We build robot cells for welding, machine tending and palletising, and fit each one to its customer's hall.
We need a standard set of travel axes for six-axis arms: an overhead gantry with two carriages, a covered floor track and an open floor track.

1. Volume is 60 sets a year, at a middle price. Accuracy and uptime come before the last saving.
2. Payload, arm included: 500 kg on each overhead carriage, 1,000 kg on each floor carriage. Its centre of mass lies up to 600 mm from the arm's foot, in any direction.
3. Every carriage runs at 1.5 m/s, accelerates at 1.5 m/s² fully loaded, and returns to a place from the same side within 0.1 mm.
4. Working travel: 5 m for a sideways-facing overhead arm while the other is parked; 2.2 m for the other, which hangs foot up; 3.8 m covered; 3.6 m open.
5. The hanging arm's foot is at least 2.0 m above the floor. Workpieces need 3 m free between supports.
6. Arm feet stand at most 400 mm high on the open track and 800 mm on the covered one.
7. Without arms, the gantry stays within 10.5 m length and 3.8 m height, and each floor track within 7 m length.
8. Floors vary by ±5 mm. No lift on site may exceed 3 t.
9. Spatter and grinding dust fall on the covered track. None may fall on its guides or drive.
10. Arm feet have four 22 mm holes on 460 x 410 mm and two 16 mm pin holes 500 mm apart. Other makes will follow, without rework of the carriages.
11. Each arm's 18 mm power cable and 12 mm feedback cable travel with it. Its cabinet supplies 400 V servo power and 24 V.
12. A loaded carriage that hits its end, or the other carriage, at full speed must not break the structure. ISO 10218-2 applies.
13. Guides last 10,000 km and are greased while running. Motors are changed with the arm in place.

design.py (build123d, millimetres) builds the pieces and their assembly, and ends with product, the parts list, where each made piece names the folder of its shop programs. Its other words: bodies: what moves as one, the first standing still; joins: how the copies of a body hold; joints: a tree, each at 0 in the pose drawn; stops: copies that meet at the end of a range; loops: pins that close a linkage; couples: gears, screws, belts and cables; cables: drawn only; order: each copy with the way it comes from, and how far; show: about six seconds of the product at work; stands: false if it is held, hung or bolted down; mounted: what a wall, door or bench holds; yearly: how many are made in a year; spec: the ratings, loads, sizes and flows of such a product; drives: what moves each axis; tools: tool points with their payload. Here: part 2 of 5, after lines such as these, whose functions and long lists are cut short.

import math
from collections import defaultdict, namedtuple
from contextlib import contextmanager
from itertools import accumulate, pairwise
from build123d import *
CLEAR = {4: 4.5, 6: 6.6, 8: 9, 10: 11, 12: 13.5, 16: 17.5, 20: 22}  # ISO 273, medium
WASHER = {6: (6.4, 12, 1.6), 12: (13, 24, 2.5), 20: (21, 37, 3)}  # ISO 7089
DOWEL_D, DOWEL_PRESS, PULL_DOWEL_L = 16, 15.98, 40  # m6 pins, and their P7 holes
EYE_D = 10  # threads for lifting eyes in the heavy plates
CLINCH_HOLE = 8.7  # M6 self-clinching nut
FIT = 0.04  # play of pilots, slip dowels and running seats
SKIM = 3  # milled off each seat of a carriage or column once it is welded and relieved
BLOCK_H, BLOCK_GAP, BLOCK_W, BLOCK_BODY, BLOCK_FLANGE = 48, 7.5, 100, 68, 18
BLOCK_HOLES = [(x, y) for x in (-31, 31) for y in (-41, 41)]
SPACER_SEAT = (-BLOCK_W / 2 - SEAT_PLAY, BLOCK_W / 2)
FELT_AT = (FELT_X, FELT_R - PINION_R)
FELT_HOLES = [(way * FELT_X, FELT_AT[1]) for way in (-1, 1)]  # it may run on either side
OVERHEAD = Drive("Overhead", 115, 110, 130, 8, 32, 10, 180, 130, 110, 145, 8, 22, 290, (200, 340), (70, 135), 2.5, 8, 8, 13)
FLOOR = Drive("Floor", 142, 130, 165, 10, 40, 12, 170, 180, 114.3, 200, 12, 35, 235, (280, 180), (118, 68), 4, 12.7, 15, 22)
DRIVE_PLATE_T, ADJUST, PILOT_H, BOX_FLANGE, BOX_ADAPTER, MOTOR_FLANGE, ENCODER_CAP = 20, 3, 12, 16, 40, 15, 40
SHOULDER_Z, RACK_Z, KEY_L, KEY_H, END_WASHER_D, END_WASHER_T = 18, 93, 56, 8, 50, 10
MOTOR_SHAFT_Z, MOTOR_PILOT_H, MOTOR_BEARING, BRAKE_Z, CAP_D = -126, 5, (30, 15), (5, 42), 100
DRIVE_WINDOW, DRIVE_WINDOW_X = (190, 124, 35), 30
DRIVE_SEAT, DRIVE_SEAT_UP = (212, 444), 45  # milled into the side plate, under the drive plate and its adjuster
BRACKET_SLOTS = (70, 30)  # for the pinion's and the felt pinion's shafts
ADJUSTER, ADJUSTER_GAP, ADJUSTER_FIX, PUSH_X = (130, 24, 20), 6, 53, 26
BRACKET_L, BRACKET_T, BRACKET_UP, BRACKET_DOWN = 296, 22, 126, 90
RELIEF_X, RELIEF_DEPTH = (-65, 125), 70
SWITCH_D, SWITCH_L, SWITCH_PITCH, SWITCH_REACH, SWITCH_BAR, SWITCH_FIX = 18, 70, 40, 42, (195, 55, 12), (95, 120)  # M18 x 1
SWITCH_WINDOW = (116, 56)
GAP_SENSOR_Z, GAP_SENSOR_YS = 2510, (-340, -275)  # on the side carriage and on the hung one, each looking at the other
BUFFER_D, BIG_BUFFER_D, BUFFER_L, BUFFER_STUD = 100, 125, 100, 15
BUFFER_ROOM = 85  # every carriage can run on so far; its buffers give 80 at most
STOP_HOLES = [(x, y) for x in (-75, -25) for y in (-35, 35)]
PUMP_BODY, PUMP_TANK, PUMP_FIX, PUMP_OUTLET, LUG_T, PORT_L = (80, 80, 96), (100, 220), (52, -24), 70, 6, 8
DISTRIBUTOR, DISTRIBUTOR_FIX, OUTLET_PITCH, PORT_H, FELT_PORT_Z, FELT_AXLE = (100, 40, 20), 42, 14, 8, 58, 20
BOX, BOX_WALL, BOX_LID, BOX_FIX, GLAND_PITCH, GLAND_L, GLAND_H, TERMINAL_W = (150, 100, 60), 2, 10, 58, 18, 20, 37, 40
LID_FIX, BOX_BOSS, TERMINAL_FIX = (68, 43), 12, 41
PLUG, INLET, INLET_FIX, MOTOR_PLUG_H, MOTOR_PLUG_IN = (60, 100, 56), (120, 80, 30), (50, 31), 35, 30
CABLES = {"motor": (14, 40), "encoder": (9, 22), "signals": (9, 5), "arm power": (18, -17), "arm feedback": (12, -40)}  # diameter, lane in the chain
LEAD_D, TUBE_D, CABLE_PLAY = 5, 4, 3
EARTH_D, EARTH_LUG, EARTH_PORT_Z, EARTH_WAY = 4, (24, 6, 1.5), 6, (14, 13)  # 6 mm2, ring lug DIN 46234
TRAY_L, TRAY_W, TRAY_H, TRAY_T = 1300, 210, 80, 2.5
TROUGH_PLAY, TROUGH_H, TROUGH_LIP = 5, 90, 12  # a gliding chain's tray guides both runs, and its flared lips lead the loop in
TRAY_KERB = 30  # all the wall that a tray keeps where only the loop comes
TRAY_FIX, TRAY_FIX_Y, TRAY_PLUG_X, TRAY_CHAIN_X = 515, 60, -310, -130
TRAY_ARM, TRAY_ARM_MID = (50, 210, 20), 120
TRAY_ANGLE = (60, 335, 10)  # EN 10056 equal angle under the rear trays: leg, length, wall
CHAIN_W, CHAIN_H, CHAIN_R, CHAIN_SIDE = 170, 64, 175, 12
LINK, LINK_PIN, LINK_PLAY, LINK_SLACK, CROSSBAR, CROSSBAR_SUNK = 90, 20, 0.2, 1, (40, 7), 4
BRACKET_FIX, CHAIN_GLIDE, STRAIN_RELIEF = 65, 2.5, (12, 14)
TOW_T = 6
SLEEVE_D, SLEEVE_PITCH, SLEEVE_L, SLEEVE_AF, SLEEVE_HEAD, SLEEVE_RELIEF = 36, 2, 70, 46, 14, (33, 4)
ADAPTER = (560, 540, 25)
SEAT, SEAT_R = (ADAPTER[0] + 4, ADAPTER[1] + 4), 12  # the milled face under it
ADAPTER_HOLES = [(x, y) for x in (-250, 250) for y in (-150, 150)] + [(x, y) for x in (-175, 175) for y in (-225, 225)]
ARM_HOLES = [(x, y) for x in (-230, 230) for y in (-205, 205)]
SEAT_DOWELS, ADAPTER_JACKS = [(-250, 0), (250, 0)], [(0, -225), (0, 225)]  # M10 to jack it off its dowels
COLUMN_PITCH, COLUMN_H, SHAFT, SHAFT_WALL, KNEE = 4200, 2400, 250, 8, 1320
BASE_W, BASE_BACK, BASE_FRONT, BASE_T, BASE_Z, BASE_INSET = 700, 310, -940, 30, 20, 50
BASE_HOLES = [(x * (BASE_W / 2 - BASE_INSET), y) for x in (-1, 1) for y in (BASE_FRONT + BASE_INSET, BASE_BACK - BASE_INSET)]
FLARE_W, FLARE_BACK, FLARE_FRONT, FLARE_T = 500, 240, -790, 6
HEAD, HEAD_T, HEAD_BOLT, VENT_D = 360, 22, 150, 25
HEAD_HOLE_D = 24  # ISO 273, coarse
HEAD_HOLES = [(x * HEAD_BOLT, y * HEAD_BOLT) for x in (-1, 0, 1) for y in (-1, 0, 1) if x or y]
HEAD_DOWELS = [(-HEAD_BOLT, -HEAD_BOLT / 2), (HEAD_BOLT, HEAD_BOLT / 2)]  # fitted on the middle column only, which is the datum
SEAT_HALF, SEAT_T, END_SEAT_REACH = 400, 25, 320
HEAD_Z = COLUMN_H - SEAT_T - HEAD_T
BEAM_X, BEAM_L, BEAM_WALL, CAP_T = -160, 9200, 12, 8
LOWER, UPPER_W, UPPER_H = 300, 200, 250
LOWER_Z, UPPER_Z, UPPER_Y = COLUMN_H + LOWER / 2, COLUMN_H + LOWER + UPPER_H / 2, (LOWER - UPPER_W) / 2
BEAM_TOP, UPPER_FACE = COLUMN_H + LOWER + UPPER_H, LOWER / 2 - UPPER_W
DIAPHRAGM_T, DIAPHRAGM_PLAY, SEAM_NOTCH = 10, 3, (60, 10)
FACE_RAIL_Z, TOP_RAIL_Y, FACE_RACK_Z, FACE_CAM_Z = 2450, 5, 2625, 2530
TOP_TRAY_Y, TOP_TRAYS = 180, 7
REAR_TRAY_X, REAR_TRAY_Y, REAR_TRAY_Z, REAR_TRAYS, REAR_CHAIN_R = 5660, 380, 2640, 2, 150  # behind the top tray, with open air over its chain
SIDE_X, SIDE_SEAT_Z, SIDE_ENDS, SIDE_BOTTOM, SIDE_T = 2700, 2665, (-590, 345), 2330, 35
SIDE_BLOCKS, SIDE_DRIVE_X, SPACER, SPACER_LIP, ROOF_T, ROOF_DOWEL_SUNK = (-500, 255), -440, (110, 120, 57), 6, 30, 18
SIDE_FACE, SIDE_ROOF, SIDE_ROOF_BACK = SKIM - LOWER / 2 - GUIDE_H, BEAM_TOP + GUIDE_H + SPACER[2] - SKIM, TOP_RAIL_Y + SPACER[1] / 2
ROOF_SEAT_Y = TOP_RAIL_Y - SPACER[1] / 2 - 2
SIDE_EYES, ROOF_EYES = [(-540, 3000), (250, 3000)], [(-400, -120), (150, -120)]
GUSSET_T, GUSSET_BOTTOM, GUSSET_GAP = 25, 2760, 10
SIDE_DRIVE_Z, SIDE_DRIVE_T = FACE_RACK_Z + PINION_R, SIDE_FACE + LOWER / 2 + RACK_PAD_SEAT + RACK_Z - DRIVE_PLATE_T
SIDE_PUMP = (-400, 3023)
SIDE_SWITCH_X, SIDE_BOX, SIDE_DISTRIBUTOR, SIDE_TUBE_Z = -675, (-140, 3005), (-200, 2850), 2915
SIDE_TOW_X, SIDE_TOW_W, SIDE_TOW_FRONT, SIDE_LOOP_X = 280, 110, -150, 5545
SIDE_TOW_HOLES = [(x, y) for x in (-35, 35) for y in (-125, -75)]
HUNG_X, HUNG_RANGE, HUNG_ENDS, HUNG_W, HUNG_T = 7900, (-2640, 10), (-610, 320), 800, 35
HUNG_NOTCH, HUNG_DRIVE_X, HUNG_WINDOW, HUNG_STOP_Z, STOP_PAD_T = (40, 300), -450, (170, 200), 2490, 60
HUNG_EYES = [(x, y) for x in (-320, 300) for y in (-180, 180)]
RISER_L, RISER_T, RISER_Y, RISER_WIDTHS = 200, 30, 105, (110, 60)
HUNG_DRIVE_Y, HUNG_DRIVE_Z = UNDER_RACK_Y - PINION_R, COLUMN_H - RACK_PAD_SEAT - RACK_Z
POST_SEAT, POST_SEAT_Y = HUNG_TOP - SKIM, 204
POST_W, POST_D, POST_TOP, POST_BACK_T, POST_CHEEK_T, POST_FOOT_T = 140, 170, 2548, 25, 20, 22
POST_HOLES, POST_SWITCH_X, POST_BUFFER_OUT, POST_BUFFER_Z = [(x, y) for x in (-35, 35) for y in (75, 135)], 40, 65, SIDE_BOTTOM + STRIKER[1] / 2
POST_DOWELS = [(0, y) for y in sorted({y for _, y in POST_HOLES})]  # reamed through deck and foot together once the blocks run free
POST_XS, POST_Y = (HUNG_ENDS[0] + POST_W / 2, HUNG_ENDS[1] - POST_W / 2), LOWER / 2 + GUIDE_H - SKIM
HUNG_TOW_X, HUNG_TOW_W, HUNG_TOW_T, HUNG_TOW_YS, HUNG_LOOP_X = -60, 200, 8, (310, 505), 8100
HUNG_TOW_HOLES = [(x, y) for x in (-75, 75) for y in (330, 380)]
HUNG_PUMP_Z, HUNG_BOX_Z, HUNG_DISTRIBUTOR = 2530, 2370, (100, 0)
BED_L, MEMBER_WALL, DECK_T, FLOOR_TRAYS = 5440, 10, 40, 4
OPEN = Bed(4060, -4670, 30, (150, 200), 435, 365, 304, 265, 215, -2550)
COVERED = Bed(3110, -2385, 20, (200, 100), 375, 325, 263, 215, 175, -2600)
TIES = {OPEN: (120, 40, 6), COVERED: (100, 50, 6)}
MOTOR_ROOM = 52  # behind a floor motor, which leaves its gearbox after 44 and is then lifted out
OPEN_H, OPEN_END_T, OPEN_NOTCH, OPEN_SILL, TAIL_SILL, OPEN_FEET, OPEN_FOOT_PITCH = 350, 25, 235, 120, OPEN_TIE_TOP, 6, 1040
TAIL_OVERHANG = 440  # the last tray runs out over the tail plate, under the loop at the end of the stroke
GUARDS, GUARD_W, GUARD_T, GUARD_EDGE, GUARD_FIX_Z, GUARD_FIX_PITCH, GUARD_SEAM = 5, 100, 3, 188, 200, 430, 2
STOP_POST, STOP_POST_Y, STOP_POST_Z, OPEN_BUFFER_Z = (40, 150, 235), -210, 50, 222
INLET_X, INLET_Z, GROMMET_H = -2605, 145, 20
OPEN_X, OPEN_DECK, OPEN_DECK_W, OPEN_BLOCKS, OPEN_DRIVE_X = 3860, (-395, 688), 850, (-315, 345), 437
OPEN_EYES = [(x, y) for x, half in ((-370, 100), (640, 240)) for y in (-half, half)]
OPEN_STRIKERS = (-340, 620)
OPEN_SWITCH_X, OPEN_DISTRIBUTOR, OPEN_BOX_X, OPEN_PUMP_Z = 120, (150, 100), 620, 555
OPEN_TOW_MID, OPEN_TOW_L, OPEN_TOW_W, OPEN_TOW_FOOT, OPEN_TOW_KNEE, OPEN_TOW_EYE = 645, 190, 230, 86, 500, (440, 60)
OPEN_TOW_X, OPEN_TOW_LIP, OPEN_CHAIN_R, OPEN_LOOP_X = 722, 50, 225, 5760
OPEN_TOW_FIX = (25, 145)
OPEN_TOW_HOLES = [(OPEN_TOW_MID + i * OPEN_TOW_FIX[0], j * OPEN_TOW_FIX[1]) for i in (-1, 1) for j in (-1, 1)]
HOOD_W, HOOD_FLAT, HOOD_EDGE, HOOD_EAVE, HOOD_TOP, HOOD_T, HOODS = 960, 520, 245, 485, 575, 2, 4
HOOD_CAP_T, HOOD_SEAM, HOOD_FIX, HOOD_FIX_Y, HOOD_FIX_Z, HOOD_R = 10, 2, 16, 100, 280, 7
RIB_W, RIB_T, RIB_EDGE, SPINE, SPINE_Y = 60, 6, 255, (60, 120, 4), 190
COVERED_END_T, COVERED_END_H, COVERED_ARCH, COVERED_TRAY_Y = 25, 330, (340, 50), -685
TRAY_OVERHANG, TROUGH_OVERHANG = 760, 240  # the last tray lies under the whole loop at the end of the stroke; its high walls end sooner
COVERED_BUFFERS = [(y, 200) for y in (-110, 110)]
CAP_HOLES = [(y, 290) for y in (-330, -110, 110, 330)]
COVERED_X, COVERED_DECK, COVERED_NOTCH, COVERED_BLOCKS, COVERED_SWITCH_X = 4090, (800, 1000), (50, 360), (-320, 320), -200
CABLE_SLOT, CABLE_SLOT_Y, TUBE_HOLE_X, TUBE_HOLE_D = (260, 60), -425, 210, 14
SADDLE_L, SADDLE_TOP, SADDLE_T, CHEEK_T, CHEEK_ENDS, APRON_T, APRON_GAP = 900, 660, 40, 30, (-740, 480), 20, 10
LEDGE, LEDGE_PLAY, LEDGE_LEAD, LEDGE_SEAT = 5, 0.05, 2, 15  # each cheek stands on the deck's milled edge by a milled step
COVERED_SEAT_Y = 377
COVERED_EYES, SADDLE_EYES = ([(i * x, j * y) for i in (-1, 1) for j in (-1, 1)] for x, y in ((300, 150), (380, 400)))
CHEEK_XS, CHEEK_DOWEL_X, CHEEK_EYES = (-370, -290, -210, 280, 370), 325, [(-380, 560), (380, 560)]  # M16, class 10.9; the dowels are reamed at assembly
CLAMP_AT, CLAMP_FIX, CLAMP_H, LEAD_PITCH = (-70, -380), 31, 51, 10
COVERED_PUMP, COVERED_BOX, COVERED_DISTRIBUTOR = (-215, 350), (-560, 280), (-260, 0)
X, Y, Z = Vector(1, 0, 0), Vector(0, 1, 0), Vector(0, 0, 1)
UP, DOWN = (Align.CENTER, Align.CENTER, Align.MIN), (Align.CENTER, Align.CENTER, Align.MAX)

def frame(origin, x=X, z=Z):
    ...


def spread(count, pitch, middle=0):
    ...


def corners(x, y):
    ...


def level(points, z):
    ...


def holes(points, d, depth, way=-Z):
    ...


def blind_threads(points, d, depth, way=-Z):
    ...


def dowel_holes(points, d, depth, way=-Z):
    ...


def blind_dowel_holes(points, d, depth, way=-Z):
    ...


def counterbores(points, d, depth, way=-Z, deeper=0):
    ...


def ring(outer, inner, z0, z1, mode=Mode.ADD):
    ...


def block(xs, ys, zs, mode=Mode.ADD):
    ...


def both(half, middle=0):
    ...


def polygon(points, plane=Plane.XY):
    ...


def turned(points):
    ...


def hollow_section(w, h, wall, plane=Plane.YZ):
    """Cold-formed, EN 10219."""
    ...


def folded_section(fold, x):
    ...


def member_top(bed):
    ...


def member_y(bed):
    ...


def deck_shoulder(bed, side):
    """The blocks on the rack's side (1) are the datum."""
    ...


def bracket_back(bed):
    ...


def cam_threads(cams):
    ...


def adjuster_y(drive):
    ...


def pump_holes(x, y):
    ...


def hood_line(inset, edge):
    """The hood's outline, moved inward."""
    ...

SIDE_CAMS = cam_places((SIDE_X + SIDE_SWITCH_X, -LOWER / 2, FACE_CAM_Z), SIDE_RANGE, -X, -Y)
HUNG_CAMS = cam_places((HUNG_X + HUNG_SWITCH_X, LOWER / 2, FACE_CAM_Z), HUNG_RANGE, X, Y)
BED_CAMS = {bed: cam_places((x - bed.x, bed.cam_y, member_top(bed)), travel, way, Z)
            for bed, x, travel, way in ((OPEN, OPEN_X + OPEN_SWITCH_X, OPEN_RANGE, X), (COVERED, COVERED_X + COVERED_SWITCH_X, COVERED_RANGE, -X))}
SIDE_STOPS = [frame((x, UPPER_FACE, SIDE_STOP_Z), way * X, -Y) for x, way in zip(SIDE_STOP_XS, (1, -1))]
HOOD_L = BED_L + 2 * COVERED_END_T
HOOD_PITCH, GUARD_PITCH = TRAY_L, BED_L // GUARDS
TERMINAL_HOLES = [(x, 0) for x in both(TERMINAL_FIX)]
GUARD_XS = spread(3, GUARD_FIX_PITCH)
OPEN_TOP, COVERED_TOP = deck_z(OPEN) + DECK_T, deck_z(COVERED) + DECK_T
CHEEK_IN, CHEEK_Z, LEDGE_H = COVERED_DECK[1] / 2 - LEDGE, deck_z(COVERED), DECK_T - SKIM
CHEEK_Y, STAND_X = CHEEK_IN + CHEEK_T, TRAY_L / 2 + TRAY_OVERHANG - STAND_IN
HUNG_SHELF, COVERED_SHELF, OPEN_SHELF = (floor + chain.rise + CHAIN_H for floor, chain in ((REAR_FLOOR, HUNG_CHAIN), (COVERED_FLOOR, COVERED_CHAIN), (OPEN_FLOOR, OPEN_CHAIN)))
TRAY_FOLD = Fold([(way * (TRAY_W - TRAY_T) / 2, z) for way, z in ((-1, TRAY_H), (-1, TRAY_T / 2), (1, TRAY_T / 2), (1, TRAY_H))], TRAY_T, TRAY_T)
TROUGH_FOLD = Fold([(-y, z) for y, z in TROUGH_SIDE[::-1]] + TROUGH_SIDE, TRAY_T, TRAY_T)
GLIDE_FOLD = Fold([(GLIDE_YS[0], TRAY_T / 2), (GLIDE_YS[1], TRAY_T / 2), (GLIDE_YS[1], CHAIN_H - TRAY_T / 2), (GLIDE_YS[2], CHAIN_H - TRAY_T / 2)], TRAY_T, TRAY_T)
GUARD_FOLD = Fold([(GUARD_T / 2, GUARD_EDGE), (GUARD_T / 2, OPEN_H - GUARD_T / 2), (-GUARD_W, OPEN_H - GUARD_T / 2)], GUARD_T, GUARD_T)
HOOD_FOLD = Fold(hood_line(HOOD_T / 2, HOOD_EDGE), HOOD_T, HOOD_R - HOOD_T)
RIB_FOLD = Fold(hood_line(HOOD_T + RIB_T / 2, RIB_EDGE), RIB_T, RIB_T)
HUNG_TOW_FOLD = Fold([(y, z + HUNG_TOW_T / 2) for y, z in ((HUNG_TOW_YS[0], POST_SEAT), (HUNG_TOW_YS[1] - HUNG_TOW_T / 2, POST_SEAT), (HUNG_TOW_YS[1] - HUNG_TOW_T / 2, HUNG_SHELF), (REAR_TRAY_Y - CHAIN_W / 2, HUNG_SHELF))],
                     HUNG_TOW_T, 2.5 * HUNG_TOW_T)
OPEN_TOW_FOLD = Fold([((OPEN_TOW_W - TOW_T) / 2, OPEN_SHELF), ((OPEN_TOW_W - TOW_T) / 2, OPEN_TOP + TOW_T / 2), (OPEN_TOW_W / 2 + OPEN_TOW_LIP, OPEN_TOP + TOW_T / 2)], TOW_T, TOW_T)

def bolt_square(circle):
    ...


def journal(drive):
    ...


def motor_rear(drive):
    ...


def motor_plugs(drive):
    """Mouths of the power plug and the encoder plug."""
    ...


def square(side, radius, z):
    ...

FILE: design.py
def make_bearing(bore, outside, width, slant=0):
    """Its two rings and the row between them, from z = 0 down; slant for taper rollers."""
    r0, r1, middle, row = bore / 2 + FIT / 2, outside / 2, (bore + outside) / 4, (outside - bore) / 10
    groove = lambda z, way, shift: [(middle + shift - way * row, z), (middle + shift - way * row, z - way * 2), (middle + shift + way * row, z - way * 2), (middle + shift + way * row, z)]
    with BuildPart() as bearing:
        turned([(r0, 0), *groove(0, 1, slant), (r1, 0), (r1, -width), *groove(-width, -1, -slant), (r0, -width)])
    return bearing.part


def make_shaft_seal(drive):
    r = journal(drive) / 2
    with BuildPart() as seal:  # DIN 3760
        turned([(r + 11, 2), (r + 11, 10), (r + 2, 10), (r, 5), (r + 1, 3), (r + 4, 8), (r + 9, 8), (r + 9, 2)])
    return seal.part


def make_motor_housing(drive):
    front, rear, bolts = -drive.box_l, motor_rear(drive), bolt_square(drive.motor_circle)
    with BuildPart() as housing:
        extrude(square(drive.motor, 8, front), -MOTOR_FLANGE)
        ring(drive.motor_pilot, 0, front, front + MOTOR_PILOT_H)
        with BuildSketch(Plane.XY.offset(rear)) as body:
            Rectangle(drive.motor - 2, drive.motor - 2)
            Rectangle(drive.motor_circle - 2 * drive.motor_bolt - 4, drive.motor_circle - 2 * drive.motor_bolt - 4, rotation=45, mode=Mode.INTERSECT)
        extrude(amount=front - MOTOR_FLANGE - rear)
        turned([(0, rear), (CAP_D / 2, rear), (CAP_D / 2, rear - ENCODER_CAP + 6), (CAP_D / 2 - 6, rear - ENCODER_CAP), (0, rear - ENCODER_CAP)])
        for mouth, d in zip(motor_plugs(drive), (32, 22)):  # M23 and M17 plugs, keyed
            with Locations(frame(mouth, X, Y)):
                Cylinder(d / 2, MOTOR_PLUG_H + 5, align=DOWN)
        holes(level(bolts, front), CLEAR[drive.motor_bolt], MOTOR_FLANGE)
        ring(drive.motor_shaft + 4, 0, front + MOTOR_PILOT_H, rear, Mode.SUBTRACT)
        ring(drive.motor_shaft + MOTOR_BEARING[0], 0, front - 4, rear + BRAKE_Z[1] + 4, Mode.SUBTRACT)
        ring(drive.motor - 24, 0, front - 4 - MOTOR_BEARING[1], rear + BRAKE_Z[1] + 4 + MOTOR_BEARING[1], Mode.SUBTRACT)
        ring(drive.motor - 24, 0, rear + BRAKE_Z[0], rear + BRAKE_Z[1], Mode.SUBTRACT)
        ring(CAP_D - 8, 0, rear, rear - ENCODER_CAP + 5, Mode.SUBTRACT)
    return housing.part


def stator_span(drive):
    return motor_rear(drive) + BRAKE_Z[1] + MOTOR_BEARING[1] + 22, -drive.box_l - MOTOR_BEARING[1] - 22


def make_stator(drive):
    (low, high), bore = stator_span(drive), 0.5 * drive.motor
    with BuildPart() as stator:
        ring(drive.motor - 24, bore, low, high)
        ring(drive.motor - 34, bore + 6, low - 14, high + 14)  # end windings
    return stator.part


def make_rotor(drive):
    rear = motor_rear(drive)
    with BuildPart() as rotor:
        ring(drive.motor_shaft, 0, MOTOR_SHAFT_Z, rear + BRAKE_Z[0])
        ring(drive.motor_shaft + 8, 0, -drive.box_l - 4.1 - MOTOR_BEARING[1], rear + BRAKE_Z[1] + 4.1 + MOTOR_BEARING[1])
        ring(0.5 * drive.motor - 1.5, 0, *stator_span(drive))  # magnets
        ring(drive.motor - 44, 0, rear + BRAKE_Z[1] - 9, rear + BRAKE_Z[1] - 5)  # brake disc
        ring(9, 0, rear + BRAKE_Z[0], rear - 20)  # encoder stub
    return rotor.part


def make_brake(drive):
    rear = motor_rear(drive)
    with BuildPart() as brake:
        ring(drive.motor - 30, drive.motor_shaft + 6, rear + BRAKE_Z[0], rear + BRAKE_Z[1] - 1)
        ring(drive.motor - 42, 0, rear + BRAKE_Z[1] - 9.2, rear + BRAKE_Z[1] - 4.8, Mode.SUBTRACT)
    return brake.part


def make_encoder():
    with BuildPart() as encoder:
        ring(58, 0, 0, -26)
        ring(9.1, 0, 0, -22, Mode.SUBTRACT)
    return encoder.part


def make_drive_plate(drive):
    width, height = drive.plate
    with BuildPart() as plate:
        with BuildSketch():
            RectangleRounded(width, height, 6)
            with Locations(*corners(*drive.clamps)):
                SlotCenterToCenter(2 * ADJUST, CLEAR[12], rotation=90, mode=Mode.SUBTRACT)
        extrude(amount=DRIVE_PLATE_T)
        dowel_holes([(0, 0, 0)], drive.pilot, DRIVE_PLATE_T, Z)
        counterbores(level(bolt_square(drive.circle), DRIVE_PLATE_T), drive.bolt, DRIVE_PLATE_T)
        holes(level(FELT_HOLES, DRIVE_PLATE_T), 10, DRIVE_PLATE_T)
        blind_threads([(0, height / 2, DRIVE_PLATE_T / 2)], 8, 14, -Y)  # for the pull screw
    return plate.part


def make_adjuster():
    length, width, height = ADJUSTER
    with BuildPart() as adjuster:
        Box(length, width, height, align=UP)
        holes([(x, 0, height) for x in both(ADJUSTER_FIX)], CLEAR[8], height)
        holes([(0, width / 2, height / 2)], CLEAR[8], width, -Y)
        holes([(PUSH_X, width / 2, height / 2)], 8, width, -Y)
    return adjuster.part


def drive_threads(drive, place, thickness):
    """For the clamp bolts and the adjuster; place is the drive's frame on the plate's face."""
    at, way = lambda points: [(place * Pos(x, y)).position for x, y in points], Plane(place).z_dir
    holes(at(corners(*drive.clamps)), 12, thickness, way)
    holes(at([(x, adjuster_y(drive)) for x in both(ADJUSTER_FIX)]), 8, thickness, way)


def make_drive_bracket():
    with BuildPart() as bracket:
        with BuildSketch():
            with Locations((0, -BRACKET_DOWN)):
                Rectangle(BRACKET_L, BRACKET_UP + BRACKET_DOWN, align=(Align.CENTER, Align.MIN))
            for (x, y), width in zip(((0, 0), FELT_AT), BRACKET_SLOTS):  # the drive lifts out upward
                with Locations((x, y - ADJUST + BRACKET_UP)):
                    SlotCenterToCenter(2 * BRACKET_UP, width, rotation=90, mode=Mode.SUBTRACT)
        extrude(amount=BRACKET_T)
        drive_threads(FLOOR, Location(), BRACKET_T)
    return bracket.part


# ================================================================ lubrication and wiring
def port(at, way, d=10, length=PORT_L):
    with Locations(Location(Plane(at, z_dir=way))):
        Cylinder(d / 2, length, align=UP)


def make_pump():
    """On a wall at z = 0, with y upward."""
    (width, height, depth), (tank_d, tank_h) = PUMP_BODY, PUMP_TANK
    with BuildPart() as pump:
        with BuildSketch():
            with Locations((0, PUMP_FIX[1])):
                RectangleRounded(2 * PUMP_FIX[0] + 20, 24, 8)
        extrude(amount=LUG_T)
        with BuildSketch():
            RectangleRounded(width, height, 12)
        extrude(amount=depth)
        with BuildSketch(Plane(origin=(0, height / 2, tank_d / 2 + LUG_T), x_dir=X, z_dir=Y)):
            Circle(tank_d / 2)
        extrude(amount=tank_h)
        fillet(pump.edges().filter_by(GeomType.CIRCLE).sort_by(Axis.Y)[-1], 25)
        port((-width / 2, 10, PUMP_OUTLET), -X, 12, 30)
        port((-width / 2 - 45, 10, PUMP_OUTLET - 12), Z, 50, 24)  # pressure gauge
        port((width / 2, 0, GLAND_H), X, 14)
        port((0, -height / 2, PUMP_OUTLET), -Y)
        holes(level(pump_holes(0, 0), LUG_T), CLEAR[6], LUG_T)
    return pump.part


def make_distributor():
    length, width, height = DISTRIBUTOR
    with BuildPart() as distributor:
        Box(length, width, height, align=UP)
        port((0, width / 2, PORT_H), Y)
        for x in spread(5, OUTLET_PITCH):
            port((x, -width / 2, PORT_H), -Y)
        holes([(x, 0, height) for x in both(DISTRIBUTOR_FIX)], CLEAR[6], height)
    return distributor.part


def make_junction_box():
    length, width, height = BOX
    with BuildPart() as box:
        with BuildSketch():
            RectangleRounded(length, width, 6)
        extrude(amount=height - BOX_LID)
        with BuildSketch():
            SlotCenterToCenter(2 * BOX_FIX, 16, rotation=90)
        extrude(amount=LUG_T)
        for y in spread(5, GLAND_PITCH):
            port((-length / 2 + BOX_WALL, y, GLAND_H), -X, 16, GLAND_L + BOX_WALL)
        port((length / 2 - BOX_WALL, 0, GLAND_H), X, 16, GLAND_L + BOX_WALL)  # for the gap sensor
        with BuildSketch(Plane.XY.offset(BOX_WALL)):
            RectangleRounded(length - 2 * BOX_WALL, width - 2 * BOX_WALL, 4)
        extrude(amount=height, mode=Mode.SUBTRACT)
        for points, top in ((corners(*LID_FIX), height - BOX_LID), (TERMINAL_HOLES, BOX_BOSS)):
            with Locations(*points):
                Cylinder(BOX_BOSS / 2, top, align=UP)
            holes(level(points, top), 4, BOX_BOSS - BOX_WALL)
        for y, d in zip(spread(5, GLAND_PITCH), [LEAD_D] * 4 + [CABLES["signals"][0]]):
            holes([(0, y, GLAND_H)], d + 0.5, length, -X)
        holes([(0, 0, GLAND_H)], LEAD_D + 0.5, length, X)
        holes([(0, y, LUG_T) for y in both(BOX_FIX)], CLEAR[6], LUG_T)
    return box.part


def make_junction_lid():
    length, width, height = BOX
    with BuildPart() as lid:
        with BuildSketch(Plane.XY.offset(height - BOX_LID)):
            RectangleRounded(length, width, 6)
        extrude(amount=BOX_LID)
        block(both(length / 2 - BOX_WALL - 2), both(width / 2 - BOX_WALL - 2), (0, height - BOX_WALL), Mode.SUBTRACT)
        with Locations(*level(corners(*LID_FIX), height)):
            Cylinder(BOX_BOSS / 2, BOX_LID, align=DOWN)
        holes(level(corners(*LID_FIX), height), CLEAR[4], BOX_LID)
    return lid.part


def make_terminals():
    with BuildPart() as strip:
        block(both(TERMINAL_FIX + 8), both(BOX[1] / 2 - 12), (BOX_BOSS, BOX_BOSS + BOX_WALL))
        for y in spread(13, GLAND_PITCH / 3):
            block(both(TERMINAL_W / 2), both(GLAND_PITCH / 6 - 0.3, y), (BOX_BOSS, GLAND_H + 9))
        holes(level(TERMINAL_HOLES, BOX_BOSS + BOX_WALL), CLEAR[4], BOX_WALL)
    return strip.part


def make_connector():
    """Heavy-duty socket housing; the plug lies flat and goes in from -x, the cables leave toward +x."""
    length, width, height = PLUG
    with BuildPart() as housing:
        with BuildSketch():
            RectangleRounded(length / 2, 2 * TRAY_FIX_Y + 14, 6)
        extrude(amount=LUG_T)
        with BuildSketch():
            RectangleRounded(length, width, 4)
        extrude(amount=height)
        block((-length / 2, 12 - length / 2), both(42), both(17, CHAIN_H / 2), Mode.SUBTRACT)
        port((4 - length / 2, 0, EARTH_PORT_Z), -X, 2 * EARTH_D, PORT_L + 4)
        for d, lane in CABLES.values():
            port((length / 2 - 4, lane, CHAIN_H / 2), X, d + 4, PORT_L + 4)
        holes([(0, y, LUG_T) for y in both(TRAY_FIX_Y)], CLEAR[6], LUG_T)
    return housing.part


def make_inlet():
    length, width, height = INLET
    with BuildPart() as housing:
        with BuildSketch():
            RectangleRounded(length, width, 6)
        extrude(amount=LUG_T)
        with BuildSketch():
            RectangleRounded(length - 8, width - 36, 6)
        extrude(amount=height)
        block(both(48), both(17), (height - 12, height), Mode.SUBTRACT)
        holes(level(corners(*INLET_FIX), LUG_T), CLEAR[6], LUG_T)
    return housing.part


def make_grommet_plate():
    length, width, _ = INLET
    with BuildPart() as plate:  # grips the cables where they leave the bed's side member
        with BuildSketch():
            RectangleRounded(length, width, 6)
        extrude(amount=LUG_T)
        with BuildSketch():
            RectangleRounded(length - 8, width - 44, 6)
        extrude(amount=GROMMET_H)
        for d, lane in CABLES.values():
            holes([(lane, 0, GROMMET_H)], d + 0.5, GROMMET_H)
        holes([(*EARTH_WAY, GROMMET_H)], EARTH_D + 0.5, GROMMET_H)
        holes(level(corners(*INLET_FIX), LUG_T), CLEAR[6], LUG_T)
    return plate.part


def make_earth_lug():
    length, barrel, thickness = EARTH_LUG
    with BuildPart() as lug:
        ring(2 * barrel, 0, 0, thickness)
        block((0, length / 2 + 2), both(barrel / 2 - 1), (0, thickness))
        port((length / 2, 0, barrel / 2), X, barrel, length / 2)
        holes([(0, 0, thickness)], WASHER[6][0], thickness)
    return lug.part


def make_cable_clamp():
    with BuildPart() as clamp:
        block(both(CLAMP_FIX + 9), both(8), (0, LUG_T))
        block(both(2 * LEAD_PITCH), both(8), (0, CLAMP_H + LEAD_PITCH))
        holes([(x, 8, CLAMP_H) for x in spread(3, LEAD_PITCH)], LEAD_D + 0.5, 16, -Y)
        holes([(x, 0, LUG_T) for x in both(CLAMP_FIX)], CLEAR[6], LUG_T)
    return clamp.part


def make_tray(fold=TRAY_FOLD, overhang=0):
    with BuildPart() as tray:
        extrude(folded_section(fold, -TRAY_L / 2), TRAY_L + overhang, dir=X)
        holes(level([*corners(TRAY_FIX, TRAY_FIX_Y), (-TRAY_FIX, 0)], TRAY_T), CLEAR[6], TRAY_T)  # the middle one is for the earth screw
        holes([(x, y, TRAY_T) for x in (TRAY_PLUG_X, TRAY_CHAIN_X) for y in both(TRAY_FIX_Y)], CLINCH_HOLE, TRAY_T)
    return tray.part


def lower_walls(start):
    top = 2 * TROUGH_H
    extrude(polygon([(start, top), (start, TRAY_H), (start + TRAY_H - TRAY_KERB, TRAY_KERB), (start + TRAY_L, TRAY_KERB), (start + TRAY_L, top)], Plane.XZ), TRAY_W, both=True, mode=Mode.SUBTRACT)


def make_tail_tray():
    with BuildPart() as tray:
        add(make_tray(TRAY_FOLD, TAIL_OVERHANG))
        lower_walls(TRAY_L / 2)
    return tray.part


def make_long_tray():
    with BuildPart() as tray:
        add(make_tray(TROUGH_FOLD, TRAY_OVERHANG))
        lower_walls(TRAY_L / 2 + TROUGH_OVERHANG)
        holes([(STAND_X, y, TRAY_T) for y in both(TRAY_FIX_Y)], CLEAR[6], TRAY_T)
    return tray.part


def make_glide_rail(middle=0):
    """Carries the chain's upper run where no lower run lies under it; middle: its place along the tray, from whose end it starts."""
    with BuildPart() as rail:
        extrude(folded_section(GLIDE_FOLD, 0), TRAY_L / 2 + middle, both=True)
        holes([(x, TRAY_FIX_Y, TRAY_T) for x in both(TRAY_FIX + middle)], CLEAR[6], TRAY_T)
    return rail.part


def make_tray_arm():
    width, length, thickness = TRAY_ARM
    with BuildPart() as arm:
        block(both(width / 2), (0, length), (0, thickness))
        holes([(0, y, thickness) for y in spread(3, TRAY_FIX_Y, TRAY_ARM_MID)], 6, thickness)
    return arm.part


def make_tray_angle():
    """Origin in its heel, at the beam's face."""
    leg, length, wall = TRAY_ANGLE
    with BuildPart() as angle:
        extrude(polygon([(0, 0), (leg, 0), (leg, wall), (wall, wall), (wall, leg), (0, leg)], Plane.XZ), length, dir=Y)
        holes([(leg / 2, y, wall) for y in spread(3, TRAY_FIX_Y, REAR_TRAY_Y - LOWER / 2)], 6, wall)
    return angle.part


def link_cheeks(x, reach, inner):
    """A pair of side plates round the hinge at x: the inner pair has the pins, the outer pair the bores."""
    split = (CHAIN_W - CHAIN_SIDE) / 2
    for side in (-1, 1):
        ys = (side * (CHAIN_W / 2 - CHAIN_SIDE), side * (split - LINK_PLAY)) if inner else (side * split, side * CHAIN_W / 2)
        block((x, x + reach), ys, both(CHAIN_H / 2))
        port((x, ys[0], 0), side * Y, CHAIN_H, abs(ys[1] - ys[0]))
        if inner:
            port((x, ys[0], 0), side * Y, LINK_PIN, CHAIN_SIDE)
        else:
            holes([(x, ys[0], 0)], LINK_PIN + LINK_PLAY, CHAIN_SIDE, side * Y)


def make_chain_link():
    clear, (width, thickness), top = CHAIN_H / 2 + 1, CROSSBAR, CHAIN_H / 2 - CROSSBAR_SUNK
    with BuildPart() as link:
        link_cheeks(0, LINK - clear, False)
        link_cheeks(LINK, clear - LINK, True)
        for side in (-1, 1):
            block((clear, LINK - clear), (side * (CHAIN_W / 2 - CHAIN_SIDE), side * CHAIN_W / 2), both(CHAIN_H / 2))
            block((clear, clear + width), both(CHAIN_W / 2 - CHAIN_SIDE), (side * top, side * (top - thickness)))
    return link.part


def make_chain_bracket(way):
    """Origin in its hinge; way -1 for the fixed end, 1 for the moving one."""
    with BuildPart() as bracket:
        link_cheeks(0, way * LINK, way < 0)
        block((way * (CHAIN_H / 2 + 1), way * LINK), both(CHAIN_W / 2), (-CHAIN_H / 2, CROSSBAR[1] - CHAIN_H / 2))
        block((way * (LINK - STRAIN_RELIEF[0]), way * LINK), both(CHAIN_W / 2 - CHAIN_SIDE), (-CHAIN_H / 2, STRAIN_RELIEF[1]))
        for d, lane in CABLES.values():
            holes([(way * LINK, lane, 0)], d + 0.5, STRAIN_RELIEF[0], -way * X)
        holes([(way * BRACKET_FIX, y, -CHAIN_H / 2) for y in both(TRAY_FIX_Y)], CLEAR[6] if way < 0 else 6, CROSSBAR[1], Z)
    return bracket.part


# ================================================================ columns and beam
def make_column_base():
    with BuildPart() as plate:
        with BuildSketch():
            with Locations((0, (BASE_BACK + BASE_FRONT) / 2)):
                RectangleRounded(BASE_W, BASE_BACK - BASE_FRONT, 20)
        extrude(amount=BASE_T)
        holes(level(BASE_HOLES, BASE_T), SLEEVE_D, BASE_T)
        holes([(0, y, BASE_T) for y in (0, FLARE_FRONT / 2)], VENT_D, BASE_T)  # vents
    return plate.part


def make_column_shaft():
    with BuildPart() as shaft:
        extrude(hollow_section(SHAFT, SHAFT, SHAFT_WALL, Plane.XY), HEAD_Z - BASE_Z - BASE_T)
    return shaft.part


def flare(way, reach):
    """The inner face of the flare plate that looks that way and stands that far out at the base: its plane and its slant height."""
    foot, knee = way * reach + Z * (BASE_Z + BASE_T), way * SHAFT / 2 + Z * KNEE
    return Plane(foot, x_dir=Z.cross(way), z_dir=Z.cross(way).cross(knee - foot)), (knee - foot).length


def make_flare_plate(way, reach, left, right):
    height = flare(way, reach)[1]
    with BuildPart() as plate:
        extrude(polygon([(left, 0), (right, 0), (SHAFT / 2, height), (-SHAFT / 2, height)]), FLARE_T, dir=Z)
    return plate.part


def make_flare_front():
    return make_flare_plate(-Y, -FLARE_FRONT, *both(FLARE_W / 2))


def make_flare_back():
    return make_flare_plate(Y, FLARE_BACK, *both(FLARE_W / 2))


def make_flare_side():
    return make_flare_plate(X, FLARE_W / 2, FLARE_FRONT, FLARE_BACK)


def make_column_head():
    with BuildPart() as plate:
        with BuildSketch():
            RectangleRounded(HEAD, HEAD, 10)
        extrude(amount=HEAD_T)
        holes(level(HEAD_HOLES, HEAD_T), HEAD_HOLE_D, HEAD_T)
        dowel_holes(level(HEAD_DOWELS, HEAD_T), DOWEL_PRESS, HEAD_T)
    return plate.part


def make_beam_seat(left, right):
    with BuildPart() as plate:
        with BuildSketch():
            with Locations(((left + right) / 2, 0)):
                RectangleRounded(right - left, HEAD, 10)
        extrude(amount=SEAT_T)
        holes(level(HEAD_HOLES, SEAT_T), 20, SEAT_T)
        dowel_holes(level(HEAD_DOWELS, 0), DOWEL_D + FIT, SEAT_T, Z)
    return plate.part


def beam_half(half):
    return BEAM_X + half * BEAM_L / 2, BEAM_X + (half + 1) * BEAM_L / 2


def make_lower_tube(half):
    start, end = beam_half(half)
    with BuildPart() as tube:
        extrude(hollow_section(LOWER, LOWER, BEAM_WALL, Plane.YZ.offset(start)), end - start)
        for cams, way in ((SIDE_CAMS, Y), (HUNG_CAMS, -Y)):
            if points := [mouth - Z * LOWER_Z for mouth in cam_threads(cams) if start < mouth.X < end]:
                holes(points, 6, BEAM_WALL, way)
        holes([(start + 2 * LOWER, LOWER / 2, LOWER / 4)], 8, BEAM_WALL, -Y)  # vent
    return tube.part


def make_upper_tube(half):
    start, end = beam_half(half)
    with BuildPart() as tube:
        extrude(hollow_section(UPPER_W, UPPER_H, BEAM_WALL, Plane.YZ.offset(start)), end - start)
        holes([(SIDE_STOPS[half] * Pos(x, y)).position - Vector(0, UPPER_Y, UPPER_Z) for x, y in STOP_HOLES], 12, BEAM_WALL, Y)
        holes([(start + UPPER_H, UPPER_W / 2, 0)], 8, BEAM_WALL, -Y)  # vent
    return tube.part


def make_diaphragm():
    with BuildPart() as plate:
        with BuildSketch():
            RectangleRounded(*[LOWER - 2 * BEAM_WALL - DIAPHRAGM_PLAY] * 2, 2 * BEAM_WALL)
            Circle(LOWER / 5, mode=Mode.SUBTRACT)
            with Locations((0, LOWER / 2 - BEAM_WALL)):  # passes the bead of the tube's seam
                RectangleRounded(SEAM_NOTCH[0], 2 * SEAM_NOTCH[1], 5, mode=Mode.SUBTRACT)
        extrude(amount=DIAPHRAGM_T)
    return plate.part


def make_beam_cap(width, height):
    with BuildPart() as plate:
        with BuildSketch():
            RectangleRounded(width - BEAM_WALL, height - BEAM_WALL, 1.5 * BEAM_WALL)
        extrude(amount=CAP_T)
    return plate.part


# ================================================================ overhead carriages
def block_points(xs, ys):
    return [(x + dx, y + dy) for x in xs for y in ys for dx, dy in BLOCK_HOLES]


def seat_pocket(middle, size, z, depth):
    """A milled face, from the raw one at z."""
    with BuildSketch(Plane.XY.offset(z)) as pocket:
        with Locations(middle):
            RectangleRounded(*size, SEAT_R)
    extrude(pocket.sketch, depth, mode=Mode.SUBTRACT)


def arm_seat(middle, z, way, thickness):
    seat_pocket(middle, SEAT, z, way * SKIM)
    at = lambda points: [(middle[0] + x, middle[1] + y, z + way * SKIM) for x, y in points]
    holes(at(ADAPTER_HOLES), 12, thickness, way * Z)
    dowel_holes(at(SEAT_DOWELS), DOWEL_PRESS, thickness, way * Z)


def make_arm_adapter():
    length, width, thickness = ADAPTER
    with BuildPart() as plate:
        with BuildSketch():
            RectangleRounded(length, width, 20)
        extrude(amount=thickness)
        counterbores(level(ADAPTER_HOLES, thickness), 12, thickness)
        holes(level(ARM_HOLES, thickness), 20, thickness)
        holes(level(ADAPTER_JACKS, thickness), 10, thickness)
        dowel_holes(level(SEAT_DOWELS, 0), DOWEL_D + FIT, thickness, Z)
    return plate.part


def make_side_plate():
    """Lying on its back: y is the height, z = 0 the face toward the beam."""
    with BuildPart() as plate:
        block(SIDE_ENDS, (SIDE_BOTTOM, SIDE_ROOF), (0, SIDE_T))
        block(SIDE_ENDS, (SIDE_BOTTOM, FACE_RAIL_Z + BLOCK_W / 2), (0, SKIM), Mode.SUBTRACT)  # the blocks' seat and shoulder
        arm_seat((0, SIDE_SEAT_Z), SIDE_T, -1, SIDE_T)
        seat_pocket((SIDE_DRIVE_X, SIDE_DRIVE_Z + DRIVE_SEAT_UP), DRIVE_SEAT, SIDE_T, SIDE_DRIVE_T - SIDE_T)
        counterbores(level(block_points(SIDE_BLOCKS, [FACE_RAIL_Z]), SIDE_T), 10, SIDE_T, deeper=SKIM)
        with BuildSketch():
            with Locations((SIDE_DRIVE_X - DRIVE_WINDOW_X, SIDE_DRIVE_Z)):
                RectangleRounded(*DRIVE_WINDOW)
        extrude(amount=SIDE_T, mode=Mode.SUBTRACT)
        drive_threads(OVERHEAD, frame((SIDE_DRIVE_X, SIDE_DRIVE_Z, SIDE_T), -X, -Z), SIDE_T)
        holes([(SIDE_SWITCH_X + x, FACE_CAM_Z, SIDE_T) for x in SWITCH_FIX], CLEAR[6], SIDE_T)
        holes([(SIDE_PUMP[0], SIDE_TUBE_Z, SIDE_T)], TUBE_HOLE_D, SIDE_T)
        holes(level(SIDE_EYES, SIDE_T), EYE_D, SIDE_T)
        blind_threads(level(pump_holes(*SIDE_PUMP), SIDE_T) + [(SIDE_BOX[0], y, SIDE_T) for y in both(BOX_FIX, SIDE_BOX[1])], 6, 14)
        blind_threads([(x, SIDE_DISTRIBUTOR[1], 0) for x in both(DISTRIBUTOR_FIX, SIDE_DISTRIBUTOR[0])], 6, 14, Z)
    return plate.part

def make_side_roof():
    with BuildPart() as plate:
        block(SIDE_ENDS, (SIDE_FACE - SIDE_T, SIDE_ROOF_BACK), (0, ROOF_T))
        block(SIDE_ENDS, (ROOF_SEAT_Y, SIDE_ROOF_BACK), (0, SKIM), Mode.SUBTRACT)  # the spacers' seat
        counterbores(level(block_points(SIDE_BLOCKS, [TOP_RAIL_Y]), ROOF_T), 10, ROOF_T)
        dowel_holes([(x, TOP_RAIL_Y, ROOF_T) for x in SIDE_BLOCKS], DOWEL_PRESS, ROOF_T)
        holes([(SIDE_TOW_X + x, y, ROOF_T) for x, y in SIDE_TOW_HOLES], 8, ROOF_T)
        holes(level(ROOF_EYES, ROOF_T), EYE_D, ROOF_T)
    return plate.part


def make_side_gusset():
    front, step, back = SIDE_FACE, UPPER_FACE - GUSSET_GAP, ROOF_SEAT_Y
    with BuildPart() as plate:
        extrude(polygon([(front, GUSSET_BOTTOM - 100), (front + GUSSET_GAP, GUSSET_BOTTOM - 100), (front + 60, GUSSET_BOTTOM), (step, GUSSET_BOTTOM), (step, BEAM_TOP), (back, SIDE_ROOF), (front, SIDE_ROOF)]), GUSSET_T, dir=Z)
    return plate.part


def make_block_spacer():
    """The arm's overturning moment passes from the roof by a dowel, reamed at assembly, and into the block by the rear lip."""
    length, width, height = SPACER
    with BuildPart() as spacer:  # its height is fitted so that the top and front blocks share the load
        block(both(length / 2), both(width / 2), (-SPACER_LIP, height))
        block(both(length / 2), SPACER_SEAT, (-SPACER_LIP, 0), Mode.SUBTRACT)
        holes(level(BLOCK_HOLES, height), CLEAR[10], height)
        blind_dowel_holes([(0, 0, height)], DOWEL_D + FIT, ROOF_DOWEL_SUNK + 4)
    return spacer.part


def make_side_tow():
    with BuildPart() as plate:
        with BuildSketch():
            with Locations((0, SIDE_TOW_FRONT)):
                RectangleRounded(SIDE_TOW_W, TOP_TRAY_Y + CHAIN_W / 2 - SIDE_TOW_FRONT, 10, align=(Align.CENTER, Align.MIN))
        extrude(amount=TOW_T)
        holes(level(SIDE_TOW_HOLES, TOW_T), CLEAR[8], TOW_T)
        holes([(0, y, TOW_T) for y in both(TRAY_FIX_Y, TOP_TRAY_Y)], CLEAR[6], TOW_T)
    return plate.part


def post_places():
    return [frame((x, way * POST_Y, 0), way * X) for way in (1, -1) for x in POST_XS]


def make_hung_deck():
    with BuildPart() as plate:
        with BuildSketch():
            with Locations((HUNG_ENDS[0], 0)):
                Rectangle(HUNG_ENDS[1] - HUNG_ENDS[0], HUNG_W, align=(Align.MIN, Align.CENTER))
            with Locations((HUNG_ENDS[1], 0)):  # room for the column when the buffer is pressed in
                RectangleRounded(2 * HUNG_NOTCH[0], HUNG_NOTCH[1], 15, mode=Mode.SUBTRACT)
            with Locations((HUNG_ENDS[0], HUNG_DRIVE_Y)):  # open to the end, so that the drive slides out under the beam
                RectangleRounded(2 * (HUNG_DRIVE_X - HUNG_ENDS[0]) + HUNG_WINDOW[0], HUNG_WINDOW[1], 15, mode=Mode.SUBTRACT)
        extrude(amount=HUNG_T)
        for side in (-1, 1):
            block(HUNG_ENDS, (side * POST_SEAT_Y, side * HUNG_W / 2), (HUNG_T - SKIM, HUNG_T), Mode.SUBTRACT)  # the posts' seat
        arm_seat((0, 0), 0, 1, HUNG_T)
        holes(level(HUNG_EYES, HUNG_T), EYE_D, HUNG_T)
        holes([(place * Pos(x, y, HUNG_T)).position for place in post_places() for x, y in POST_HOLES], CLEAR[12], HUNG_T)
        dowel_holes([(place * Pos(hole)).position for place in post_places() for hole in POST_DOWELS], DOWEL_PRESS, HUNG_T, Z)
        holes([(HUNG_TOW_X + x, y, HUNG_T) for x, y in HUNG_TOW_HOLES], 8, HUNG_T)
        blind_threads([(x, HUNG_DISTRIBUTOR[1], HUNG_T) for x in both(DISTRIBUTOR_FIX, HUNG_DISTRIBUTOR[0])], 6, 14)
    return plate.part


def make_drive_riser(width):
    """In the drive's frame; the wide one carries the adjuster too."""
    with BuildPart() as riser:
        block(both(RISER_L / 2), (RISER_Y, RISER_Y + width), (-RISER_T, 0))
        drive_threads(OVERHEAD, Pos(0, 0, -RISER_T), RISER_T)
    return riser.part


def make_post_foot():
    with BuildPart() as plate:
        block(both(POST_W / 2), (0, POST_D), (0, POST_FOOT_T))
        holes(level(POST_HOLES, POST_FOOT_T), 12, POST_FOOT_T)
        dowel_holes(level(POST_DOWELS, 0), DOWEL_D + FIT, POST_FOOT_T, Z)
    return plate.part


def make_post_back():
    """Lying on its back: y is the height, z = 0 the face toward the beam."""
    with BuildPart() as plate:
        block(both(POST_W / 2), (POST_SEAT + POST_FOOT_T, POST_TOP), (0, POST_BACK_T))
        block(both(POST_W / 2), (FACE_RAIL_Z - BLOCK_W / 2 - SKIM, FACE_RAIL_Z + BLOCK_W / 2), (0, SKIM), Mode.SUBTRACT)  # the block's seat, and the shoulder by which the post hangs on it
        holes(level(block_points([0], [FACE_RAIL_Z]), POST_BACK_T), CLEAR[10], POST_BACK_T)
        holes([(x - SWITCH_FIX[0] - POST_SWITCH_X, FACE_CAM_Z, POST_BACK_T) for x in SWITCH_FIX], CLEAR[6], POST_BACK_T)
    return plate.part


def make_post_cheek(buffer=False):
    with BuildPart() as plate:
        with BuildSketch():
            Rectangle(POST_D - POST_BACK_T, POST_TOP - POST_SEAT - POST_FOOT_T, align=Align.MIN)
            chamfer(vertices().group_by(Axis.Y)[-1].sort_by(Axis.X)[-1], 15)
        extrude(amount=POST_CHEEK_T)
        if buffer:
            holes([(POST_BUFFER_OUT, POST_BUFFER_Z - POST_SEAT - POST_FOOT_T, POST_CHEEK_T)], 12, POST_CHEEK_T)
            holes([(-GAP_SENSOR_YS[1] - POST_Y - POST_BACK_T, GAP_SENSOR_Z - POST_SEAT - POST_FOOT_T, POST_CHEEK_T)], SWITCH_D, POST_CHEEK_T)
    return plate.part


def make_hung_tow():
    with BuildPart() as tow:
        extrude(folded_section(HUNG_TOW_FOLD, -HUNG_TOW_W / 2), HUNG_TOW_W, dir=X)
        holes(level(HUNG_TOW_HOLES, POST_SEAT + HUNG_TOW_T), CLEAR[8], HUNG_TOW_T)
        holes([(0, y, HUNG_SHELF + HUNG_TOW_T) for y in both(TRAY_FIX_Y, REAR_TRAY_Y)], CLEAR[6], HUNG_TOW_T)
        holes([(x, HUNG_TOW_YS[1], z) for x, z in pump_holes(0, HUNG_PUMP_Z) + [(0, z) for z in both(BOX_FIX, HUNG_BOX_Z)]], 6, HUNG_TOW_T, -Y)
    return tow.part


# ================================================================ floor beds
def member_body(bed, side):
    """Along x about its own middle; the far one (side 1) carries the cams."""
    extrude(hollow_section(*bed.member, MEMBER_WALL), BED_L / 2, both=True)
    holes([(0, 0, -bed.member[1] / 2)], 8, MEMBER_WALL, Z)  # vent
    if side > 0:
        holes([(mouth.X, mouth.Y - member_y(bed), bed.member[1] / 2) for mouth in cam_threads(BED_CAMS[bed])], 6, MEMBER_WALL)


def make_open_member(side):
    face, middle = side * OPEN.member[0] / 2, OPEN.z + OPEN.member[1] / 2
    with BuildPart() as member:
        member_body(OPEN, side)
        holes([(x + dx, face, GUARD_FIX_Z - middle) for x in spread(GUARDS, GUARD_PITCH) for dx in GUARD_XS], 6, MEMBER_WALL, -side * Y)
        if side < 0:
            z = INLET_Z - middle
            for way in (-1, 1):
                holes([(INLET_X + x, way * face, z + dz) for x, dz in corners(*INLET_FIX)], 6, MEMBER_WALL, way * Y)
            for d, lane in CABLES.values():
                holes([(INLET_X + lane, face, z)], d + CABLE_PLAY, OPEN.member[0], Y)
            holes([(INLET_X + EARTH_WAY[0], face, z - EARTH_WAY[1])], 2 * EARTH_D, OPEN.member[0], Y)
    return member.part


def make_covered_member(side):
    with BuildPart() as member:
        member_body(COVERED, side)
    return member.part


def make_cross_tie(bed):
    width, height, wall = TIES[bed]
    with BuildPart() as tie:
        extrude(hollow_section(width, height, wall, Plane.XZ), bed.outer - bed.member[0], both=True)
        holes([(0, y, height / 2) for y in spread(3 if bed == OPEN else 1, TRAY_FIX_Y)], 6, wall)  # threads for the tray, or else a vent
    return tie.part


def make_open_end(sill):
    """Upright, with z = 0 against the members."""
    inner, outer = OPEN.outer - OPEN.member[0], OPEN.outer + GUARD_T
    right = [(outer, OPEN.z), (outer, OPEN_H), (OPEN.outer - GUARD_W, OPEN_H), (OPEN.outer - GUARD_W, member_top(OPEN)), (inner, member_top(OPEN)), (OPEN_NOTCH, OPEN_SILL)]
    with BuildPart() as plate:
        extrude(polygon(right + [(-x, y) for x, y in right[::-1]]), OPEN_END_T, dir=Z)
        if sill < OPEN_SILL:  # the last tray rests on this end
            block(both(TRAY_W / 2 + 5), (sill, OPEN_H), (0, OPEN_END_T), Mode.SUBTRACT)
    return plate.part


def make_guard():
    with BuildPart() as guard:
        extrude(folded_section(GUARD_FOLD, 0), (GUARD_PITCH - GUARD_SEAM) / 2, both=True)
        holes([(x, GUARD_T, GUARD_FIX_Z) for x in GUARD_XS], CLEAR[6], GUARD_T, -Y)
    return guard.part


def make_covered_end():
    with BuildPart() as plate:
        with BuildSketch():
            with Locations((0, COVERED.z)):
                Rectangle(2 * COVERED.outer, COVERED_END_H - COVERED.z, align=(Align.CENTER, Align.MIN))
                RectangleRounded(COVERED_ARCH[0], 2 * COVERED_ARCH[1], 15, mode=Mode.SUBTRACT)
        extrude(amount=COVERED_END_T)
        holes(level(CAP_HOLES, COVERED_END_T), 8, COVERED_END_T)
        holes(level(COVERED_BUFFERS, COVERED_END_T), 12, COVERED_END_T)
    return plate.part


def make_hood_cap():
    with BuildPart() as plate:
        with BuildSketch():
            add(polygon(hood_line(0, HOOD_EDGE)[::-1]))
            fillet(vertices().filter_by(lambda corner: corner.Y > HOOD_EDGE + 1), HOOD_R)
        extrude(amount=HOOD_CAP_T)
        holes(level(CAP_HOLES, HOOD_CAP_T), CLEAR[8], HOOD_CAP_T)
    return plate.part


def make_hood_spine():
    with BuildPart() as spine:
        extrude(hollow_section(*SPINE), HOOD_L / 2, both=True)
        holes([(0, 0, -SPINE[1] / 2)], 6, SPINE[2], Z)  # vent
    return spine.part


def hood_screws(xs, inset=0):
    """Points on the hood's skin, and the way in."""
    return [([(x, y, HOOD_TOP - inset) for x in xs for y in both(HOOD_FIX_Y)], -Z), *(([(x, side * (HOOD_W / 2 - inset), HOOD_FIX_Z) for x in xs], -side * Y) for side in (-1, 1))]


def make_hood_rib():
    with BuildPart() as rib:  # also the overlap strip under each seam
        extrude(folded_section(RIB_FOLD, 0), RIB_W / 2, both=True)
        for points, way in hood_screws(both(HOOD_FIX), HOOD_T):
            holes(points, 6, RIB_T, way)
    return rib.part


def make_hood():
    with BuildPart() as hood:
        extrude(folded_section(HOOD_FOLD, 0), (HOOD_PITCH - HOOD_SEAM) / 2, both=True)
        for points, way in hood_screws(both(HOOD_PITCH / 2 - HOOD_FIX)):
            holes(points, CLEAR[6], HOOD_T, way)
    return hood.part


def make_hood_end():
    """From the last seam to the cap."""
    with BuildPart() as hood:
        extrude(folded_section(HOOD_FOLD, HOOD_SEAM / 2), (HOOD_L - HOODS * HOOD_PITCH - HOOD_SEAM) / 2, dir=X)
        for points, way in hood_screws([HOOD_FIX]):
            holes(points, CLEAR[6], HOOD_T, way)
    return hood.part


# ================================================================ floor carriages
def deck_features(bed, xs, half_width, blocks, drive_x, switch_x, switch_way):
    """What both decks have: seats and holes for the blocks, and windows for the drive and the switches."""
    back, window_y = bracket_back(bed), bed.rack_y - RACK_Z - FLOOR.box_l - FLOOR.motor_l - MOTOR_ROOM
    for side in (-1, 1):
        block(xs, (deck_shoulder(bed, side), side * half_width), (0, SKIM), Mode.SUBTRACT)
    counterbores(level(block_points(blocks, both(bed.gauge)), DECK_T), 10, DECK_T)
    block(both(BRACKET_L / 2, drive_x), (window_y, back), (0, DECK_T), Mode.SUBTRACT)
    block([drive_x - x for x in RELIEF_X], (back, back + RELIEF_DEPTH), (0, DECK_T), Mode.SUBTRACT)
    block(both(SWITCH_WINDOW[0] / 2, switch_x), both(SWITCH_WINDOW[1] / 2, bed.cam_y), (0, DECK_T), Mode.SUBTRACT)
    holes([(switch_x + switch_way * x, bed.cam_y, DECK_T) for x in SWITCH_FIX], CLEAR[6], DECK_T)


def make_open_deck():
    with BuildPart() as deck:
        block(OPEN_DECK, both(OPEN_DECK_W / 2), (0, DECK_T))
        for side in (-1, 1):  # room for the tail plate when the buffer is pressed in
            block((OPEN_STRIKERS[1] + BUFFER_L + STOP_POST[0] - BUFFER_ROOM, OPEN_DECK[1]), (side * (OPEN.gauge - BLOCK_W / 2), side * OPEN_DECK_W / 2), (0, DECK_T), Mode.SUBTRACT)
        deck_features(OPEN, OPEN_DECK, OPEN_DECK_W / 2, OPEN_BLOCKS, OPEN_DRIVE_X, OPEN_SWITCH_X, -1)
        arm_seat((0, 0), DECK_T, -1, DECK_T)
        holes(level(OPEN_TOW_HOLES, DECK_T), 8, DECK_T)
        holes(level(OPEN_EYES, DECK_T), EYE_D, DECK_T)
        blind_threads([(OPEN_DISTRIBUTOR[0], y, 0) for y in both(DISTRIBUTOR_FIX, OPEN_DISTRIBUTOR[1])], 6, 14, Z)
    return deck.part


def make_open_tow_cheek():
    (eye_z, eye_d), heel = OPEN_TOW_EYE, OPEN_TOP + 4 * TOW_T
    right = [(OPEN_TOW_FOOT / 2, 0), (OPEN_TOW_FOOT / 2, heel), (OPEN_TOW_L / 2, OPEN_TOW_KNEE), (OPEN_TOW_L / 2, 2 * OPEN_SHELF)]
    with BuildPart() as cheek:
        extrude(folded_section(OPEN_TOW_FOLD, 0), OPEN_TOW_L / 2, both=True)
        extrude(polygon(right + [(-x, z) for x, z in right[::-1]], Plane.XZ), OPEN_TOW_W, both=True, mode=Mode.INTERSECT)
        holes([(0, OPEN_TOW_W / 2, eye_z)], eye_d, TOW_T, -Y)
        holes([(x, OPEN_TOW_FIX[1], OPEN_TOP + TOW_T) for x in both(OPEN_TOW_FIX[0])], CLEAR[8], TOW_T)
        holes([(x, OPEN_TOW_W / 2, z) for x, z in pump_holes(0, OPEN_PUMP_Z)], 6, TOW_T, -Y)
    return cheek.part


def make_open_tow_shelf():
    with BuildPart() as shelf:
        block(both(OPEN_TOW_L / 2, OPEN_TOW_MID), both(OPEN_TOW_W / 2), (0, TOW_T))
        holes([(OPEN_TOW_X, y, TOW_T) for y in both(TRAY_FIX_Y)], CLEAR[6], TOW_T)
        holes([(OPEN_BOX_X, y, TOW_T) for y in both(BOX_FIX)], 6, TOW_T)
    return shelf.part


def make_covered_deck():
    length, width = COVERED_DECK
    with BuildPart() as deck:
        with BuildSketch():
            Rectangle(length, width)
            with GridLocations(length, 1, 2, 1):
                RectangleRounded(2 * COVERED_NOTCH[0], COVERED_NOTCH[1], 10, mode=Mode.SUBTRACT)
            with Locations((0, CABLE_SLOT_Y)):
                SlotOverall(*CABLE_SLOT, mode=Mode.SUBTRACT)
        extrude(amount=DECK_T)
        deck_features(COVERED, both(length / 2), COVERED_SEAT_Y, COVERED_BLOCKS, 0, COVERED_SWITCH_X, 1)
        holes(level(corners(TUBE_HOLE_X, COVERED.gauge), DECK_T), TUBE_HOLE_D, DECK_T)
        holes(level(COVERED_EYES, DECK_T), EYE_D, DECK_T)
        blind_threads([(x, COVERED_DISTRIBUTOR[1], DECK_T) for x in both(DISTRIBUTOR_FIX, COVERED_DISTRIBUTOR[0])], 6, 14)
        for side in (-1, 1):
            block(both(length / 2), (side * (width / 2 - LEDGE_SEAT), side * width / 2), (LEDGE_H, DECK_T), Mode.SUBTRACT)  # the saddle's seat
            blind_threads([(x, side * width / 2, LEDGE_H / 2) for x in CHEEK_XS], 16, 29, -side * Y)
            blind_dowel_holes([(CHEEK_DOWEL_X, side * width / 2, LEDGE_H / 2)], DOWEL_D + FIT, PULL_DOWEL_L / 2 + 4, -side * Y)
        blind_threads([(x, CLAMP_AT[1], DECK_T) for x in both(CLAMP_FIX, CLAMP_AT[0])], 6, 14)
    return deck.part


def make_saddle_top():
    with BuildPart() as plate:
        Box(SADDLE_L, 2 * CHEEK_Y, SADDLE_T, align=UP)
        arm_seat((0, 0), SADDLE_T, -1, SADDLE_T)
        holes(level(SADDLE_EYES, SADDLE_T), EYE_D, SADDLE_T)
    return plate.part
